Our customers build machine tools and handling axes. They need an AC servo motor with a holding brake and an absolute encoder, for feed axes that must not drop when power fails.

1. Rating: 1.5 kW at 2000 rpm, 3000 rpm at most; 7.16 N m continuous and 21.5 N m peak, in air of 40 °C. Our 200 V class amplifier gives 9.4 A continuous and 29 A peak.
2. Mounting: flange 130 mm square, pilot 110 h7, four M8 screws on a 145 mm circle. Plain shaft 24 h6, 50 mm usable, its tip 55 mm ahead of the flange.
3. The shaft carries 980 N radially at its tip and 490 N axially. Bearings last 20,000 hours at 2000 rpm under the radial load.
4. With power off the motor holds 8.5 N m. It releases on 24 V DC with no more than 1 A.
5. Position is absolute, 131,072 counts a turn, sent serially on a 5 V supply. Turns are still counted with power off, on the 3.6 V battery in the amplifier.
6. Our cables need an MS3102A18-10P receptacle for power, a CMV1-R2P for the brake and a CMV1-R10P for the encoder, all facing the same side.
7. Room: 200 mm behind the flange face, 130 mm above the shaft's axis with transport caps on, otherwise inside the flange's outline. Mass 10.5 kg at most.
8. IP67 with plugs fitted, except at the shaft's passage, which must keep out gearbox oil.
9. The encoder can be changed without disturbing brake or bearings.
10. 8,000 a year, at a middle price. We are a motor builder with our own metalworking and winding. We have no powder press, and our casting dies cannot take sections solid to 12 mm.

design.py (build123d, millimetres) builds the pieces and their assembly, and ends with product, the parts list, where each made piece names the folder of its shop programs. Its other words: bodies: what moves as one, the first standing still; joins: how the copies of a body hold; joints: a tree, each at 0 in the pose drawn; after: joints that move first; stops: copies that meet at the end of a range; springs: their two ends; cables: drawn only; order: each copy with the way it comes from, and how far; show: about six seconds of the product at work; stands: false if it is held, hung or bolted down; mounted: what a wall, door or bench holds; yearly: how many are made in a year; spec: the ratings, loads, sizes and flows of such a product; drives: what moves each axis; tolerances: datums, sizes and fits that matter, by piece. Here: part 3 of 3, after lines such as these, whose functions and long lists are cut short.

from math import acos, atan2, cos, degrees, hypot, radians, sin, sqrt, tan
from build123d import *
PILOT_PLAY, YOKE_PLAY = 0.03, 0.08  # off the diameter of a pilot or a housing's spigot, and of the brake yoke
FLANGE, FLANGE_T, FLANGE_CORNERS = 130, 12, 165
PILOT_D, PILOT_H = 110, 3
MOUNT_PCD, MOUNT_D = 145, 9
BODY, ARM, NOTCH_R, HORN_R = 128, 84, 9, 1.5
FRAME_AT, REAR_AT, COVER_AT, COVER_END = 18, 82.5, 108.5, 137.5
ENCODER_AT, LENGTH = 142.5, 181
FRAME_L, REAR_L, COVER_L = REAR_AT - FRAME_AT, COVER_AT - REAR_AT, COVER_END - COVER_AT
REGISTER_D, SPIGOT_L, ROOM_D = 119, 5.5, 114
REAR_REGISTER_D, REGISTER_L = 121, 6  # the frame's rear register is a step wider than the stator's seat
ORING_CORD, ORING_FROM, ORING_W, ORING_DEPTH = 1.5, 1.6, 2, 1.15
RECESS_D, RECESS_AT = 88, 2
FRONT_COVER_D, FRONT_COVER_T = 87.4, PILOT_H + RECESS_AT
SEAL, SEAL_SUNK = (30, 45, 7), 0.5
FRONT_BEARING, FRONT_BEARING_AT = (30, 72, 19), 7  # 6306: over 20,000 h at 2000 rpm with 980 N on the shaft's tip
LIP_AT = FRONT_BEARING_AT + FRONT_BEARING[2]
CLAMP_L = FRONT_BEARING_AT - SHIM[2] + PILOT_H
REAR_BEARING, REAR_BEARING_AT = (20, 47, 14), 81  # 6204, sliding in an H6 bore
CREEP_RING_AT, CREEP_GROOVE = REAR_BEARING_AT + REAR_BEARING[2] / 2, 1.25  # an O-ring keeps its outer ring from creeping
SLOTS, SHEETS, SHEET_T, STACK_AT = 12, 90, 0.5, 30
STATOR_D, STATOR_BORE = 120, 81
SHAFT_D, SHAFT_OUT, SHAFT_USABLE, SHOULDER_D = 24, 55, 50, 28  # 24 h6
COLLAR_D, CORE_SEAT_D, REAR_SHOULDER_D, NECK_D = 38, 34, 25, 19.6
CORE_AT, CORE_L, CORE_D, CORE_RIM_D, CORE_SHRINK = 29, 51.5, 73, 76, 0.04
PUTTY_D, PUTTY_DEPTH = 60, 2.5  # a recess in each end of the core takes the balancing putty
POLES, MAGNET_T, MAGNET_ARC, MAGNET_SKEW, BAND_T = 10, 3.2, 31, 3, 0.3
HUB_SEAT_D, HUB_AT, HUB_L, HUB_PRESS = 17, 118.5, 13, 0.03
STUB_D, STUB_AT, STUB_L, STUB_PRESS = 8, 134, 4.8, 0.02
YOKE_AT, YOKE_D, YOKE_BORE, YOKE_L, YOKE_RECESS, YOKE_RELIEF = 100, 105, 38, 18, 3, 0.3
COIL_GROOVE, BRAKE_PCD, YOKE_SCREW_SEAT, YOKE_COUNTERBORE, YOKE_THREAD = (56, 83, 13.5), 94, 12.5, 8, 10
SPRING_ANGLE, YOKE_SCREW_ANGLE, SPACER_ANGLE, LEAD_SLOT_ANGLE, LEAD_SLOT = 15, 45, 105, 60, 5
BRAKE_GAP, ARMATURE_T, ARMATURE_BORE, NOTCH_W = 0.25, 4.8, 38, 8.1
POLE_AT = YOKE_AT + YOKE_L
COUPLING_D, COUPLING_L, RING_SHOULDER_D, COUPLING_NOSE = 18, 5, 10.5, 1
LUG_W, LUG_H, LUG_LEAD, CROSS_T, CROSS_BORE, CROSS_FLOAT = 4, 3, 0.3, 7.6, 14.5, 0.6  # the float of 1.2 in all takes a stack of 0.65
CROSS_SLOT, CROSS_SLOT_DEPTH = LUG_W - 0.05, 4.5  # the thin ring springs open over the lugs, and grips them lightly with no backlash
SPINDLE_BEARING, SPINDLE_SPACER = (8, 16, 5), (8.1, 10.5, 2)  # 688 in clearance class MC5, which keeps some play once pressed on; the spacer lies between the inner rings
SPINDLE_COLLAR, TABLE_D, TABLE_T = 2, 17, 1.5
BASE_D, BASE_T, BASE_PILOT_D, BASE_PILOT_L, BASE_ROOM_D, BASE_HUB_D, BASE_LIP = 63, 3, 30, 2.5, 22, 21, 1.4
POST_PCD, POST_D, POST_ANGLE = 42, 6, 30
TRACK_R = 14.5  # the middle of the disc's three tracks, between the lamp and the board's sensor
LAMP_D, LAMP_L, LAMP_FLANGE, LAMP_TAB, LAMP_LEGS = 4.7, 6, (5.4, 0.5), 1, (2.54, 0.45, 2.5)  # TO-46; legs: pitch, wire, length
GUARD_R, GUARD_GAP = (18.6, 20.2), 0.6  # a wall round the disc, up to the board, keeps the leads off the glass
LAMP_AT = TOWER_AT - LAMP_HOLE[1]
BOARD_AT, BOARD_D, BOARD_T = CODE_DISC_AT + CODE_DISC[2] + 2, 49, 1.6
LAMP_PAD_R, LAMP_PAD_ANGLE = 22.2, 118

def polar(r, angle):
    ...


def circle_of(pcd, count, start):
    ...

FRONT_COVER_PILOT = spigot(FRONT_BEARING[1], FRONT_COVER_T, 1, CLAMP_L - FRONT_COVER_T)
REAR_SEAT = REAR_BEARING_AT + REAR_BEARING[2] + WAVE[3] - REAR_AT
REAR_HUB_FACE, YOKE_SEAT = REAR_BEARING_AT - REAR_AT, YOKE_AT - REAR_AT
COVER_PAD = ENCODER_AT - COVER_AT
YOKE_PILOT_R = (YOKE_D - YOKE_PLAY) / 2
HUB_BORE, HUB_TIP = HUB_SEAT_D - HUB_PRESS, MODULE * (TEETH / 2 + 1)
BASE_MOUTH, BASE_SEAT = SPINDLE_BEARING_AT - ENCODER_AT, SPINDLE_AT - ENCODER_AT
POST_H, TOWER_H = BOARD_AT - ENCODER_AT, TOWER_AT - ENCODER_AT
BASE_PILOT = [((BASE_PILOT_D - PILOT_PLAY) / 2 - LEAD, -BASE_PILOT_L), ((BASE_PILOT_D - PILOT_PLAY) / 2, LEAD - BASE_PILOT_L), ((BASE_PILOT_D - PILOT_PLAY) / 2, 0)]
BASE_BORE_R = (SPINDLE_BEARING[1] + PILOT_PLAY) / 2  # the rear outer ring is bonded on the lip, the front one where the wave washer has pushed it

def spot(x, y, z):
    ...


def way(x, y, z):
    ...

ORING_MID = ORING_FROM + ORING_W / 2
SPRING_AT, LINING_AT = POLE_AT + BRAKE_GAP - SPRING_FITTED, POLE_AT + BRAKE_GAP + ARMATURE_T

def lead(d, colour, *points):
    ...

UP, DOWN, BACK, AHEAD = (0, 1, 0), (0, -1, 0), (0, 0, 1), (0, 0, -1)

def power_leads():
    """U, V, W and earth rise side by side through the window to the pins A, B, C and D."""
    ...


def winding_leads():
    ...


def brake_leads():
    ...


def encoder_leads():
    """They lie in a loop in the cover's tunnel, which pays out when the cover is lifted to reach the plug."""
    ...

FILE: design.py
def lamp_pads():
    """Anode and cathode on the board, outside the guard."""
    return [polar(LAMP_PAD_R, LAMP_PAD_ANGLE + side * degrees(LAMP_LEGS[0] / 2 / LAMP_PAD_R)) for side in (-1, 1)]


def lamp_leads():
    z, leads = LAMP_AT - LAMP_LEGS[2], []
    for side, (x, y), colour in zip((-1, 1), lamp_pads(), ("red plastic", "black plastic")):
        leg, out = side * LAMP_LEGS[0] / 2, GUARD_R[1] + 1.5 + side * 0.5
        leads.append(lead(0.6, colour, ((leg, TRACK_R, z), UP), ((leg, out - 1, z), UP), ((leg - 3, out + 2, z + 1), (-1, 0, 0.4)), ((x, y, BOARD_AT), BACK)))
    return leads


# ---------------------------------------------------------------- product
def copies(name, count, first=1):
    return [f"{name}-{k}" for k in range(first, first + count)]


def made(folder, material, finish, **more):
    return {"folder": folder, "material": material, "finish": finish, **more}


def bought(name, finish="zinc steel", **more):
    return {"bought": name, "finish": finish, **more}


def put(names, side=None, travel=None):
    step = {"put": [names] if isinstance(names, str) else names}
    return {**step, "from": side, "travel": travel} if side else step


def fit(r, z, size, **more):
    """A round feature, by a point on its skin."""
    return {"at": [0, -r, z], "size": size, **more}


def face(r, z, place):
    return {"at": [0, -r, z], "place": place}


def spigot_fits(d, z, way, position=None):
    """A spigot, and the floor of its O-ring groove."""
    seat = fit((d - PILOT_PLAY) / 2, z + way * ORING_FROM / 2, "h6", **({"position": position} if position else {}))
    return [seat, fit(d / 2 - ORING_DEPTH, z + way * ORING_MID, "h9")]


def drawing(datums, *features):
    """datums: (r, z) on the face where the piece seats, and on the register that centres it."""
    return {"general": "ISO 2768-mK", "datums": [[0, -r, z] for r, z in datums], "features": list(features)}


def wound(names):
    return {**put(names), "in_place": "wound"}


FRONT, REAR, ABOVE, BELOW = [0, -1, 0], [0, 1, 0], [0, 0, 1], [0, 0, -1]
BLACK, RED, CAST, COPPER = "#17171a paint", "#ee2a2e plastic", "aluminium A380", "copper"
LAMINATIONS, INSULATORS, COILS, MAGNETS = copies("Stator lamination", SHEETS), copies("Insulator", 2 * SLOTS), copies("Stator coil", SLOTS), copies("Magnet", 2 * POLES)
LINERS, BARS, LININGS = copies("Slot liner", SLOTS), ["Star bar-1", "U bar-1", "V bar-1", "W bar-1"], copies("Brake lining", 2)
FRONT_RINGS, REAR_RINGS = [[f"{end} bearing {ring} ring-1" for ring in ("inner", "outer")] for end in ("Front", "Rear")]
JOINT_R, CLAMP_R = BODY / 2 - 2, FRONT_BEARING[1] / 2 - 2  # points on the joint faces, and beside the front outer ring
SPINDLE_RINGS = [[f"Spindle bearing {ring} ring-{k}" for ring in ("inner", "outer")] for k in (1, 2)]

product = {
    "name": "AC servo motor with holding brake and absolute encoder, 1.5 kW, 130 mm flange",
    "yearly": 8000,
    "pieces": {
        "Front bracket": made("front_bracket", CAST, "aluminium"),
        "Front cover": made("front_cover", CAST, "aluminium"),
        "Frame": made("frame", "aluminium 6063-T6", BLACK),
        "Rear bracket": made("rear_bracket", CAST, BLACK),
        "Brake cover": made("brake_cover", CAST, BLACK),
        "Connector box": made("connector_box", CAST, BLACK),
        "Box gasket": made("box_gasket", "rubber NBR", "black rubber"),
        "Power cap": made("power_cap", "LDPE", RED, flexible=True),
        "Small cap": made("small_cap", "LDPE", RED, flexible=True),
        "Stator lamination": made("stator_lamination", "electrical steel M400-50A", "steel"),

        "Insulator": made("insulator", "PBT-GF30 V0", "#e6dcb8 plastic"),
        "Connection ring": made("connection_ring", "PBT-GF30 V0", "#e6dcb8 plastic"),
        "Star bar": made("star_bar", COPPER, COPPER),
        "U bar": made("u_bar", COPPER, COPPER),
        "V bar": made("v_bar", COPPER, COPPER),
        "W bar": made("w_bar", COPPER, COPPER),
        "Shaft": made("shaft", "steel C45", "steel"),
        "Rotor core": made("rotor_core", "structural steel S355", "steel"),
        "Magnet cage": made("magnet_cage", "PBT-GF30 V0", "#e6dcb8 plastic"),
        "Brake bobbin": made("brake_bobbin", "PBT-GF30 V0", "#e6dcb8 plastic"),
        "Brake yoke": made("brake_yoke", "mild steel S235", "zinc steel"),
        "Brake spring": made("brake_spring", "spring steel", "steel"),
        "Brake spacer": made("brake_spacer", "cold-heading steel C10C", "zinc steel"),
        "Brake armature": made("armature", "mild steel S235", "zinc steel"),
        "Brake disc": made("brake_disc", "structural steel S355", "blackened steel"),
        "Brake lining": made("brake_lining", "bakelite", "#5a4030 plastic"),
        "Fixed plate": made("fixed_plate", "mild steel S235", "zinc steel"),
        "Brake hub": made("brake_hub", "steel C45", "blackened steel"),
        "Coupling hub": made("coupling_hub", "alloy steel 42CrMo4", "blackened steel"),
        "Coupling cross": made("coupling_cross", "PPS-GF40", "#6b5a45 plastic"),
        "Encoder base": made("encoder_base", CAST, "aluminium"),
        "Encoder spindle": made("encoder_spindle", "stainless steel 303", "stainless steel"),
        "Spindle spacer": made("spindle_spacer", "stainless steel 303", "stainless steel"),
        "Encoder board": made("encoder_board", "FR4", "green plastic"),
        "Encoder cover": made("encoder_cover", CAST, BLACK),
        "Encoder gasket": made("encoder_gasket", "rubber NBR", "black rubber"),
        "Slot liner": bought("slot insulation, class F aramid and polyester laminate 0.25, creased, 62 x 51", "white plastic", material="aramid paper", grams=0.9),
        "Stator coil": bought("enamelled copper wire 0.8, class F, wound in place to 60 turns", COPPER, material=COPPER, grams=39),
        "Brake coil": bought("enamelled copper wire 0.355, 756 turns, taped: brake coil 24 V 20 W for 8.5 N m", COPPER, material=COPPER, grams=146),
        "Magnet": bought("NdFeB arc magnet N38SH, 21.5 x 20.6 x 3.2, nickel plated, not yet magnetised", "nickel", material="NdFeB", grams=10.6),
        "Magnet band": bought("glass-fibre banding tape with epoxy, 0.3", "#d8cf9c plastic", material="glass fibre", grams=6),
        "Rubber band": bought("rubber band 24 x 2 x 1", "#f5bb35 rubber", material="rubber NR", grams=0.2),
        "Front bearing inner ring": bought("ball bearing 6306-2RS, 30 x 72 x 19", "steel", material="bearing steel 100Cr6", grams=100),
        "Front bearing outer ring": bought("ball bearing 6306-2RS, 30 x 72 x 19", "steel", material="bearing steel 100Cr6", grams=250),
        "Rear bearing inner ring": bought("BEARING 6204", "steel"),
        "Rear bearing outer ring": bought("BEARING 6204", "steel"),
        "Spindle bearing inner ring": bought("ball bearing 688-2Z MC5, 8 x 16 x 5", "steel", material="bearing steel 100Cr6", grams=1.3),
        "Spindle bearing outer ring": bought("ball bearing 688-2Z MC5, 8 x 16 x 5", "steel", material="bearing steel 100Cr6", grams=2.7),
        "Bearing shim": bought("shim ring DIN 988 56 x 72 x 0.5", "steel", material="steel DC01", grams=6),
        "Gap shim": bought("shim ring 5 x 8 x 0.5", "steel", material="steel DC01", grams=0.12),
        "Wave washer": bought("wave spring washer for a 47 mm bearing, 3 high when free, 150 N at 1.5", "blackened steel", material="spring steel", grams=1.6, flexible=True),
        "Spindle wave washer": bought("wave spring washer for a 16 mm bearing, 3 high when free, 12 N at 2", "blackened steel", material="spring steel", grams=0.07, flexible=True),
        "Front circlip": bought("circlip DIN 471 30 x 1.5", "blackened steel", material="spring steel", grams=3.5, flexible=True),
        "Hub circlip": bought("circlip DIN 471 17 x 1", "blackened steel", material="spring steel", grams=0.9, flexible=True),
        "Hub key": bought("parallel key DIN 6885 A 5 x 5 x 12", "steel", material="steel C45", grams=2.1),
        "Stack pin": bought("ISO2338 4x6", "steel"),
        "Oil seal": bought("radial shaft seal 30 x 45 x 7 NBR", "black rubber", material="rubber NBR", grams=11),
        "Register O-ring": bought("ORING 116x1.5", "black rubber", material="rubber NBR"),
        "Frame O-ring": bought("ORING 118x1.5", "black rubber", material="rubber NBR"),
        "Cover O-ring": bought("ORING 69x1.5", "black rubber", material="rubber NBR"),
        "Creep O-ring": bought("ORING 47x1.5", "black rubber", material="rubber NBR"),
        "Power receptacle": bought("receptacle MS3102A18-10P, 4 pins, 500 V 23 A", "#454b57 paint", material="aluminium", grams=28),
        "Power gasket": bought("flange gasket for a size 18 receptacle", "black rubber", material="rubber NBR", grams=0.4),
        "Brake receptacle": bought("receptacle CMV1-R2P, 2 pins, 24 V 3 A", "nickel", material="zinc", grams=12),
        "Encoder receptacle": bought("receptacle CMV1-R10P, 10 pins, 5 V", "nickel", material="zinc", grams=13),
        "Small gasket": bought("flange gasket for a CMV1 receptacle", "black rubber", material="rubber NBR", grams=0.3),
        "Earth lug": bought("ring terminal M4 for 1.5 mm2", "tin", material=COPPER, grams=0.8),
        "Encoder disc": bought("glass code disc 34 x 8.3 x 1, chrome tracks of 512, 511 and 496 lines (master, nonius, segment)", "clear", material="glass", grams=2.2),
        "Turn magnet": bought("NdFeB disc magnet N35SH, 6 x 2.5, magnetised across its diameter", "nickel", material="NdFeB", grams=0.5),
        "Encoder LED": bought("infrared LED 850 nm 50 mA with collimating lens, TO-46", "nickel", material="glass", grams=0.3),
        "Board socket": bought("JST GH header SM06B-GHS-TB", "white plastic", material="PA6", grams=0.2),
        "Board plug": bought("JST GH plug GHR-06V-S", "white plastic", material="PBT-GF30", grams=0.1),
        # screws that have no spring washer go in with thread lock
        "Front bolt": bought("ISO4762 M5x20"),
        "Bracket bolt": bought("ISO4762 M5x35"),
        "Cover bolt": bought("ISO4762 M5x40"),
        "Yoke screw": bought("ISO4762 M4x20"),
        "Fixed plate screw": bought("ISO7380 M4x25"),
        "Box screw": bought("ISO4762 M3x12"),
        "Encoder cover screw": bought("ISO4762 M3x10"),
        "Front cover screw": bought("ISO4762 M3x8"),
        "Encoder base screw": bought("ISO4762 M3x8"),
        "Earth screw": bought("ISO4762 M4x8"),
        "Receptacle screw": bought("ISO7045 M2.5x6"),
        "Board screw": bought("ISO7045 M2.5x6"),
        "Spring washer M5": bought("spring lock washer DIN 127 B5", material="spring steel", grams=0.4),
        "Spring washer M4": bought("spring lock washer DIN 127 B4", material="spring steel", grams=0.2),
        "Spring washer M3": bought("spring lock washer DIN 127 B3", material="spring steel", grams=0.1),
        "Encoder base washer": bought("washer ISO 7092 M3, 3.2 x 6 x 0.5", material="steel DC01", grams=0.1),
    },
    "bodies": {
        "stator": ["Front bracket-1"],
        # the brake disc also slides on its spline, and the coupling cross along its lugs
        "rotor": ["Shaft-1", "Rotor core-1", "Magnet cage-1", *MAGNETS, "Magnet band-1", "Rubber band-1", FRONT_RINGS[0], REAR_RINGS[0], "Front circlip-1", "Hub key-1", "Brake hub-1", "Hub circlip-1", "Brake disc-1", *LININGS,
                  *copies("Coupling hub", 2), "Coupling cross-1", "Encoder spindle-1", *copies("Spindle bearing inner ring", 2), "Spindle spacer-1", "Encoder disc-1", "Turn magnet-1"],
        "armature": ["Brake armature-1"],
    },
    "joins": [
        *[[a, b, "weld"] for a, b in zip(LAMINATIONS, LAMINATIONS[1:])],  # four laser seams along the stack
        *[[sheet, "Frame-1", "press"] for sheet in LAMINATIONS],  # the frame is shrunk on hot
        ["Stack pin-1", "Frame-1", "press"],  # with sealing compound
        *[[end, LAMINATIONS[0 if k < SLOTS else -1], "glue"] for k, end in enumerate(INSULATORS)],  # impregnating varnish, here and below
        *[[film, coil, "glue"] for film, coil in zip(LINERS, COILS)],
        *[[coil, INSULATORS[k + end], "glue"] for k, coil in enumerate(COILS) for end in (0, SLOTS)],
        *[["Connection ring-1", end, "glue"] for end in INSULATORS[SLOTS:]],
        *[[hoop, "Connection ring-1", "glue"] for hoop in BARS],
        ["Rotor core-1", "Shaft-1", "press"],  # shrunk on hot
        *[[piece, "Rotor core-1", "glue"] for piece in ("Magnet cage-1", *MAGNETS)],
        *[["Magnet band-1", piece, "glue"] for piece in MAGNETS],
        [FRONT_RINGS[0], "Shaft-1", "press"], [REAR_RINGS[0], "Shaft-1", "press"],
        ["Rubber band-1", "Shaft-1", "press"],  # stretched over it; like the three caps it is packing, and comes off before use
        ["Oil seal-1", "Front cover-1", "press"],
        ["Brake coil-1", "Brake bobbin-1", "glue"], ["Brake bobbin-1", "Brake yoke-1", "glue"],  # potted
        ["Brake hub-1", "Shaft-1", "press"],
        *[[piece, "Brake disc-1", "glue"] for piece in LININGS],
        ["Coupling hub-1", "Shaft-1", "press"], ["Coupling hub-2", "Encoder spindle-1", "press"],
        *[[inner, "Encoder spindle-1", "press"] for inner, _ in SPINDLE_RINGS], *[[outer, "Encoder base-1", "glue"] for _, outer in SPINDLE_RINGS],
        ["Encoder disc-1", "Encoder spindle-1", "glue"], ["Turn magnet-1", "Encoder spindle-1", "glue"], ["Encoder LED-1", "Encoder base-1", "glue"],
        ["Board socket-1", "Encoder board-1", "solder"], ["Board plug-1", "Board socket-1", "press"],  # the plug holds by its own latch
        ["Power cap-1", "Power receptacle-1", "press"], ["Small cap-1", "Brake receptacle-1", "press"], ["Small cap-2", "Encoder receptacle-1", "press"],
    ],
    "joints": [
        {"name": "shaft", "type": "hinge", "on": "stator", "moves": "rotor", "at": spot(0, 0, 0), "axis": FRONT, "after": {"brake release": BRAKE_GAP}},
        # the brake coil pulls the armature to the yoke, and the springs push it back
        {"name": "brake release", "type": "slide", "on": "stator", "moves": "armature", "at": spot(0, 0, POLE_AT), "axis": FRONT, "range": [0, BRAKE_GAP]},
    ],
    "stops": [
        {"joint": "brake release", "at": 0, "between": ["Brake armature-1", LININGS[0]]},
        {"joint": "brake release", "at": BRAKE_GAP, "between": ["Brake armature-1", "Brake yoke-1"]},
    ],
    "springs": [{"copy": f"Brake spring-{k + 1}", "from": ["stator", spot(x, y, SPRING_AT)], "to": ["armature", spot(x, y, POLE_AT + BRAKE_GAP)]}
                for k, (x, y) in enumerate(circle_of(BRAKE_PCD, 6, SPRING_ANGLE))],
    "drives": [{"joint": "shaft", "by": ["Stator coil-1", "Magnet band-1"], "rated": 7.16, "peak": 21.5, "speed": 18000, "brake": True}],
    # Rails, all from the cabinet, where the breaker, the fuses, the amplifier with its overload protection, the stop button and the brake relay are:
    #   motor    amplifier's inverter, 200 V class, 9.4 A rated, 29 A peak: power receptacle A, B, C, 1.5 mm2 leads, U, V and W bars, coil pairs, star bar; D to the earth lug
    #   brake    24 V DC, 0.83 A, through the stop button and the interlock relay: brake receptacle, two leads, brake coil
    #   encoder  amplifier's 5 V, 0.1 A, and its 3.6 V battery: encoder receptacle, six leads (5 V, ground, RS-485 pair, battery, shield), board plug
    #   backup   the battery feeds only the controller and the two turn sensors: about 10 uA
    #   lamp     the board's optical sensor, which holds the light steady, 40 mA at most: two leads to the encoder LED
    # Coil ends and phase leads are bent into the tangs' forks and fused
    # The encoder receptacle comes wired to its plug. Power and brake leads are sleeved and soldered to their receptacles outside; their slack stays in the box and the boss
    "cables": [*power_leads(), *winding_leads(), *brake_leads(), *encoder_leads(), *lamp_leads()],
    "order": [
        {"group": "wound stator", "steps": [
            put(LAMINATIONS[0]), *[put(sheet, REAR, 5) for sheet in LAMINATIONS[1:]],
            put(LINERS, REAR, 55), put(INSULATORS[:SLOTS], FRONT, 10), put(INSULATORS[SLOTS:], REAR, 10), wound(COILS),
            put("Connection ring-1", REAR, 10), put(BARS, REAR, 10)]},
        # the banded rotor is magnetised, north and south in turn, and balanced to G2.5 with putty in the core's two recesses
        {"group": "rotor", "steps": [
            put("Shaft-1"), put("Rotor core-1", REAR, 120), put("Magnet cage-1", REAR, 120),
            *[put(piece, way(*polar(1, k * 360 / POLES + MAGNET_ARC / 2), 0), 10) for k, piece in enumerate(MAGNETS[:POLES])], put(MAGNETS[POLES:], REAR, 100),
            wound("Magnet band-1"), put(REAR_RINGS, REAR, 70)]},
        {"group": "seal cover", "steps": [put("Front cover-1"), put("Oil seal-1", FRONT, 15), put("Cover O-ring-1", REAR, 10)]},
        # a sleeve backs the inner ring while the shaft is pressed in
        {"group": "front end", "steps": [
            put("Front bracket-1"), put("Register O-ring-1", REAR, 15), put(FRONT_RINGS, FRONT, 35), put("@rotor", REAR, 90), put("Front circlip-1", FRONT, 70),
            put("Bearing shim-1", FRONT, 70), put("@seal cover", FRONT, 70), put(copies("Front cover screw", 4), FRONT, 70)]},
        {"group": "rear end", "steps": [
            put("Rear bracket-1"), put("Frame O-ring-1", FRONT, 10), put("Register O-ring-2", REAR, 10), put("Wave washer-1", FRONT, 30), put("Creep O-ring-1", FRONT, 20),
            put("Earth lug-1", FRONT, 25), put("Spring washer M4-1", FRONT, 25), put("Earth screw-1", FRONT, 30)]},
        {"group": "wound bobbin", "steps": [put("Brake bobbin-1"), wound("Brake coil-1")]},
        {"group": "lined disc", "steps": [put("Brake disc-1"), put(LININGS[0], FRONT, 5), put(LININGS[1], REAR, 5)]},
        # the brake is closed under a press, on a splined mandrel that centres the disc; gap and torque are tested before it goes on
        {"group": "brake", "steps": [
            put("Brake yoke-1"), put("@wound bobbin", REAR, 20), put(copies("Gap shim", 3), REAR, 10), put(copies("Brake spring", 6) + copies("Brake spacer", 3), REAR, 25),
            put("Brake armature-1", REAR, 15), put("@lined disc", REAR, 15), put("Fixed plate-1", REAR, 10), put(copies("Fixed plate screw", 3), REAR, 30)]},
        {"group": "board", "steps": [put("Encoder board-1"), put("Board socket-1", REAR, 5)]},
        # a sleeve in the empty bore backs the rear inner ring; the front one and the hub stop on the spacer, so no press force crosses a ball
        # the disc is centred on its turning tracks under a microscope, the board is shifted on its screws to the best signals, and the rest is calibrated against a master encoder
        {"group": "encoder", "steps": [
            put("Encoder base-1"), put(SPINDLE_RINGS[1], FRONT, 30), put("Encoder spindle-1", REAR, 30), put(["Spindle spacer-1", "Spindle wave washer-1"], FRONT, 25), put(SPINDLE_RINGS[0], FRONT, 25),
            put("Coupling hub-2", FRONT, 20), put("Encoder LED-1", REAR, 20), put("Turn magnet-1", REAR, 10), put("Encoder disc-1", REAR, 10), put("@board", REAR, 10),
            put(copies("Board screw", 3), REAR, 15)]},
        {"group": "hood", "steps": [put("Encoder cover-1"), put("Small gasket-2", ABOVE, 10), put("Encoder receptacle-1", ABOVE, 20), put(copies("Receptacle screw", 4, 5), ABOVE, 20)]},
        put("Frame-1"), put("Stack pin-1", BELOW, 10), put("@wound stator", REAR, 80),
        put("@front end", FRONT, 150), put(copies("Spring washer M5", 4), FRONT, 70), put(copies("Front bolt", 4), FRONT, 90),
        put("@rear end", REAR, 70), put(copies("Spring washer M5", 4, 5), REAR, 40), put(copies("Bracket bolt", 4), REAR, 70),
        put("Hub key-1", way(1, 0, 0), 70), put("Brake hub-1", REAR, 25), put("Hub circlip-1", REAR, 15), put("Coupling hub-1", REAR, 10),
        put("@brake", REAR, 50), put(copies("Yoke screw", 3), REAR, 50),
        put("Brake cover-1", REAR, 40), put(copies("Spring washer M5", 4, 9), REAR, 10), put(copies("Cover bolt", 4), REAR, 50),
        put("Coupling cross-1", REAR, 10), put("@encoder", REAR, 15), put(copies("Encoder base washer", 2), REAR, 40), put(copies("Encoder base screw", 2), REAR, 45), put("Encoder gasket-1", REAR, 40),
        put("Board plug-1", ABOVE, 60), put("@hood", REAR, 45), put(copies("Encoder cover screw", 4), REAR, 50),
        put("Box gasket-1", ABOVE, 15), put("Connector box-1", ABOVE, 15), put(copies("Spring washer M3", 4), ABOVE, 25), put(copies("Box screw", 4), ABOVE, 40),
        put(["Power gasket-1", "Small gasket-1"], ABOVE, 50), put(["Power receptacle-1", "Brake receptacle-1"], ABOVE, 60),
        put(copies("Spring washer M3", 4, 5), ABOVE, 25), put(copies("Box screw", 4, 5) + copies("Receptacle screw", 4), ABOVE, 75),
        put(["Power cap-1", *copies("Small cap", 2)], ABOVE, 70), put("Rubber band-1", FRONT, 30),
    ],
    "show": [{"move": {"brake release": BRAKE_GAP}, "seconds": 0.5}, {"move": {"shaft": 180}, "seconds": 1}, {"move": {"shaft": 1260}, "seconds": 2.5, "steady": True},
             {"move": {"shaft": 720}, "seconds": 1.5}, {"move": {"brake release": 0}, "seconds": 0.5}],
    # a spigot has 0.03 to 0.09 of play in its register; the lengths from the front bearing to the coupling add to 0.65 either way
    "tolerances": {
        "Front bracket": drawing([(JOINT_R, 0), (PILOT_D / 2, -1)], fit(PILOT_D / 2, -1, "h7", ra=1.6), fit(FRONT_BEARING[1] / 2, LIP_AT - 8, "H6", position=0.02, ra=0.8),
                                 *spigot_fits(REGISTER_D, FRAME_AT, 1, 0.03), face(JOINT_R, FRAME_AT, 0.03), face(CLAMP_R, LIP_AT, 0.03), face(RECESS_D / 2 - 2, RECESS_AT, 0.03)),
        "Front cover": drawing([(FRONT_COVER_D / 2 - 2, FRONT_COVER_T), (FRONT_COVER_PILOT[0][0], FRONT_COVER_T + 1)], *spigot_fits(FRONT_BEARING[1], FRONT_COVER_T, 1),
                               fit(SEAL[1] / 2, SEAL[2] / 2, "H8", position=0.05, ra=1.6), face(CLAMP_R, CLAMP_L, 0.03)),
        "Frame": drawing([(JOINT_R, 0), (STATOR_D / 2, FRAME_L / 2)], fit(STATOR_D / 2, FRAME_L / 2, "H7"), fit(REGISTER_D / 2, SPIGOT_L / 2, "H7", position=0.03),
                         fit(REAR_REGISTER_D / 2, FRAME_L - SPIGOT_L / 2, "H7", position=0.03), face(JOINT_R, FRAME_L, 0.05)),
        "Rear bracket": drawing([(JOINT_R, 0), ((REAR_REGISTER_D - PILOT_PLAY) / 2, -1)], *spigot_fits(REAR_REGISTER_D, 0, -1), *spigot_fits(REGISTER_D, REAR_L, 1, 0.03),
                                fit(REAR_BEARING[1] / 2, REAR_SEAT - 4, "H6", position=0.02, ra=0.8), fit(YOKE_D / 2, YOKE_SEAT + 1, "H8", position=0.05),
                                face(JOINT_R, REAR_L, 0.05), face(REAR_BEARING[1] / 2 - 2, REAR_SEAT, 0.05), face(YOKE_D / 2 - 2, YOKE_SEAT, 0.05)),
        "Brake cover": drawing([(JOINT_R, 0), (REGISTER_D / 2, SPIGOT_L / 2)], fit(REGISTER_D / 2, SPIGOT_L / 2, "H7"), fit(BASE_PILOT_D / 2, COVER_PAD - 2, "H7", position=0.03),
                               face(BASE_PILOT_D / 2 + 5, COVER_PAD, 0.05)),
        "Shaft": drawing([(COLLAR_D / 2 - 2, LIP_AT), (FRONT_BEARING[0] / 2, LIP_AT - 8)], fit(SHAFT_D / 2, -SHAFT_OUT / 2, "h6", ra=0.8),
                         fit(FRONT_BEARING[0] / 2, LIP_AT - 8, [0, 0.015], ra=0.4), fit(REAR_BEARING[0] / 2, CREEP_RING_AT, [0, 0.015], ra=0.4),  # both journals about k6
                         fit((CORE_SEAT_D + CORE_SHRINK) / 2, CORE_AT + CORE_L / 2, [0, 0.016], ra=0.8), fit(HUB_SEAT_D / 2, HUB_AT + HUB_L / 2, [0, 0.011], ra=0.8),
                         fit(STUB_D / 2, STUB_AT + STUB_L / 2, [0, 0.009], ra=0.8), face(REAR_SHOULDER_D / 2 - 1, REAR_BEARING_AT, 0.1), face(STUB_D / 2 + 2, STUB_AT, 0.1)),
        "Rotor core": drawing([(COLLAR_D / 2, PUTTY_DEPTH), (CORE_SEAT_D / 2, CORE_L / 2)], fit(CORE_SEAT_D / 2, CORE_L / 2, "H7", ra=1.6), fit(CORE_D / 2, CORE_L / 2, "h8", position=0.03)),
        "Brake yoke": drawing([(YOKE_BORE / 2 + 4, 0), (YOKE_PILOT_R, 2)], fit(YOKE_PILOT_R, 2, "h8"), face(YOKE_BORE / 2 + 4, YOKE_L, 0.05)),
        "Brake hub": drawing([(HUB_BORE / 2 + 3, 0), (HUB_BORE / 2, HUB_L / 2)], fit(HUB_BORE / 2, HUB_L / 2, "H7", ra=1.6)),
        "Coupling hub": drawing([(RING_SHOULDER_D / 2 - 0.4, 0), ((STUB_D - STUB_PRESS) / 2, 2)], fit((STUB_D - STUB_PRESS) / 2, 2, "H7"), face(COUPLING_D / 2 - 2, COUPLING_L, 0.05),
                                *[{"at": [COUPLING_D / 2 - 2, side * LUG_W / 2, COUPLING_L + 1], "place": 0.01, "ra": 0.8} for side in (-1, 1)]),
        "Coupling cross": drawing([(COUPLING_D / 2 - 1, 0), (COUPLING_D / 2, 1)], {"at": [COUPLING_D / 2 - 1, 0, CROSS_T], "place": 0.05},
                                  *[{"at": flank, "place": 0.01} for side in (-CROSS_SLOT / 2, CROSS_SLOT / 2) for flank in ([COUPLING_D / 2 - 1, side, 1], [side, COUPLING_D / 2 - 1, CROSS_T - 1])]),
        "Encoder base": drawing([(BASE_PILOT_D / 2 + 5, 0), (BASE_PILOT[-1][0], -1)], fit(BASE_PILOT[-1][0], -1, "h7"), fit(BASE_BORE_R, BASE_SEAT - 3, "H7", position=0.02),
                                face(BASE_BORE_R - 0.6, BASE_SEAT, 0.05), face(POST_PCD / 2 + 2, POST_H, 0.1)),
        "Encoder spindle": drawing([(RING_SHOULDER_D / 2 - 0.4, 0), (SPINDLE_BEARING[0] / 2, -3)], fit(SPINDLE_BEARING[0] / 2, -3, [0, 0.006], ra=0.4),
                                   face(TABLE_D / 2 - 2, SPINDLE_COLLAR + TABLE_T, 0.03)),
    },
    "stands": False,
    "mounted": ["Front bracket-1"],
    "spec": {
        "grams": 9300, "size": [FLANGE, SHAFT_OUT + LENGTH, None], "volts": 200, "watts": 1500, "ip": 67, "rpm": 3000, "ambient": 40,  # IP67 with the plugs on, and but for the shaft's passage
        "mates": [["Front bracket-1", f"PCD {MOUNT_PCD}"]],
        "loads": [{"on": "Shaft-1", "newtons": 980, "way": [0, 0, -1], "at": spot(0, 0, -SHAFT_OUT)}, {"on": "Shaft-1", "newtons": 490, "way": REAR, "at": spot(0, 0, -SHAFT_OUT)},
                  {"joint": "shaft", "newton_metres": 21.5}],
    },
}
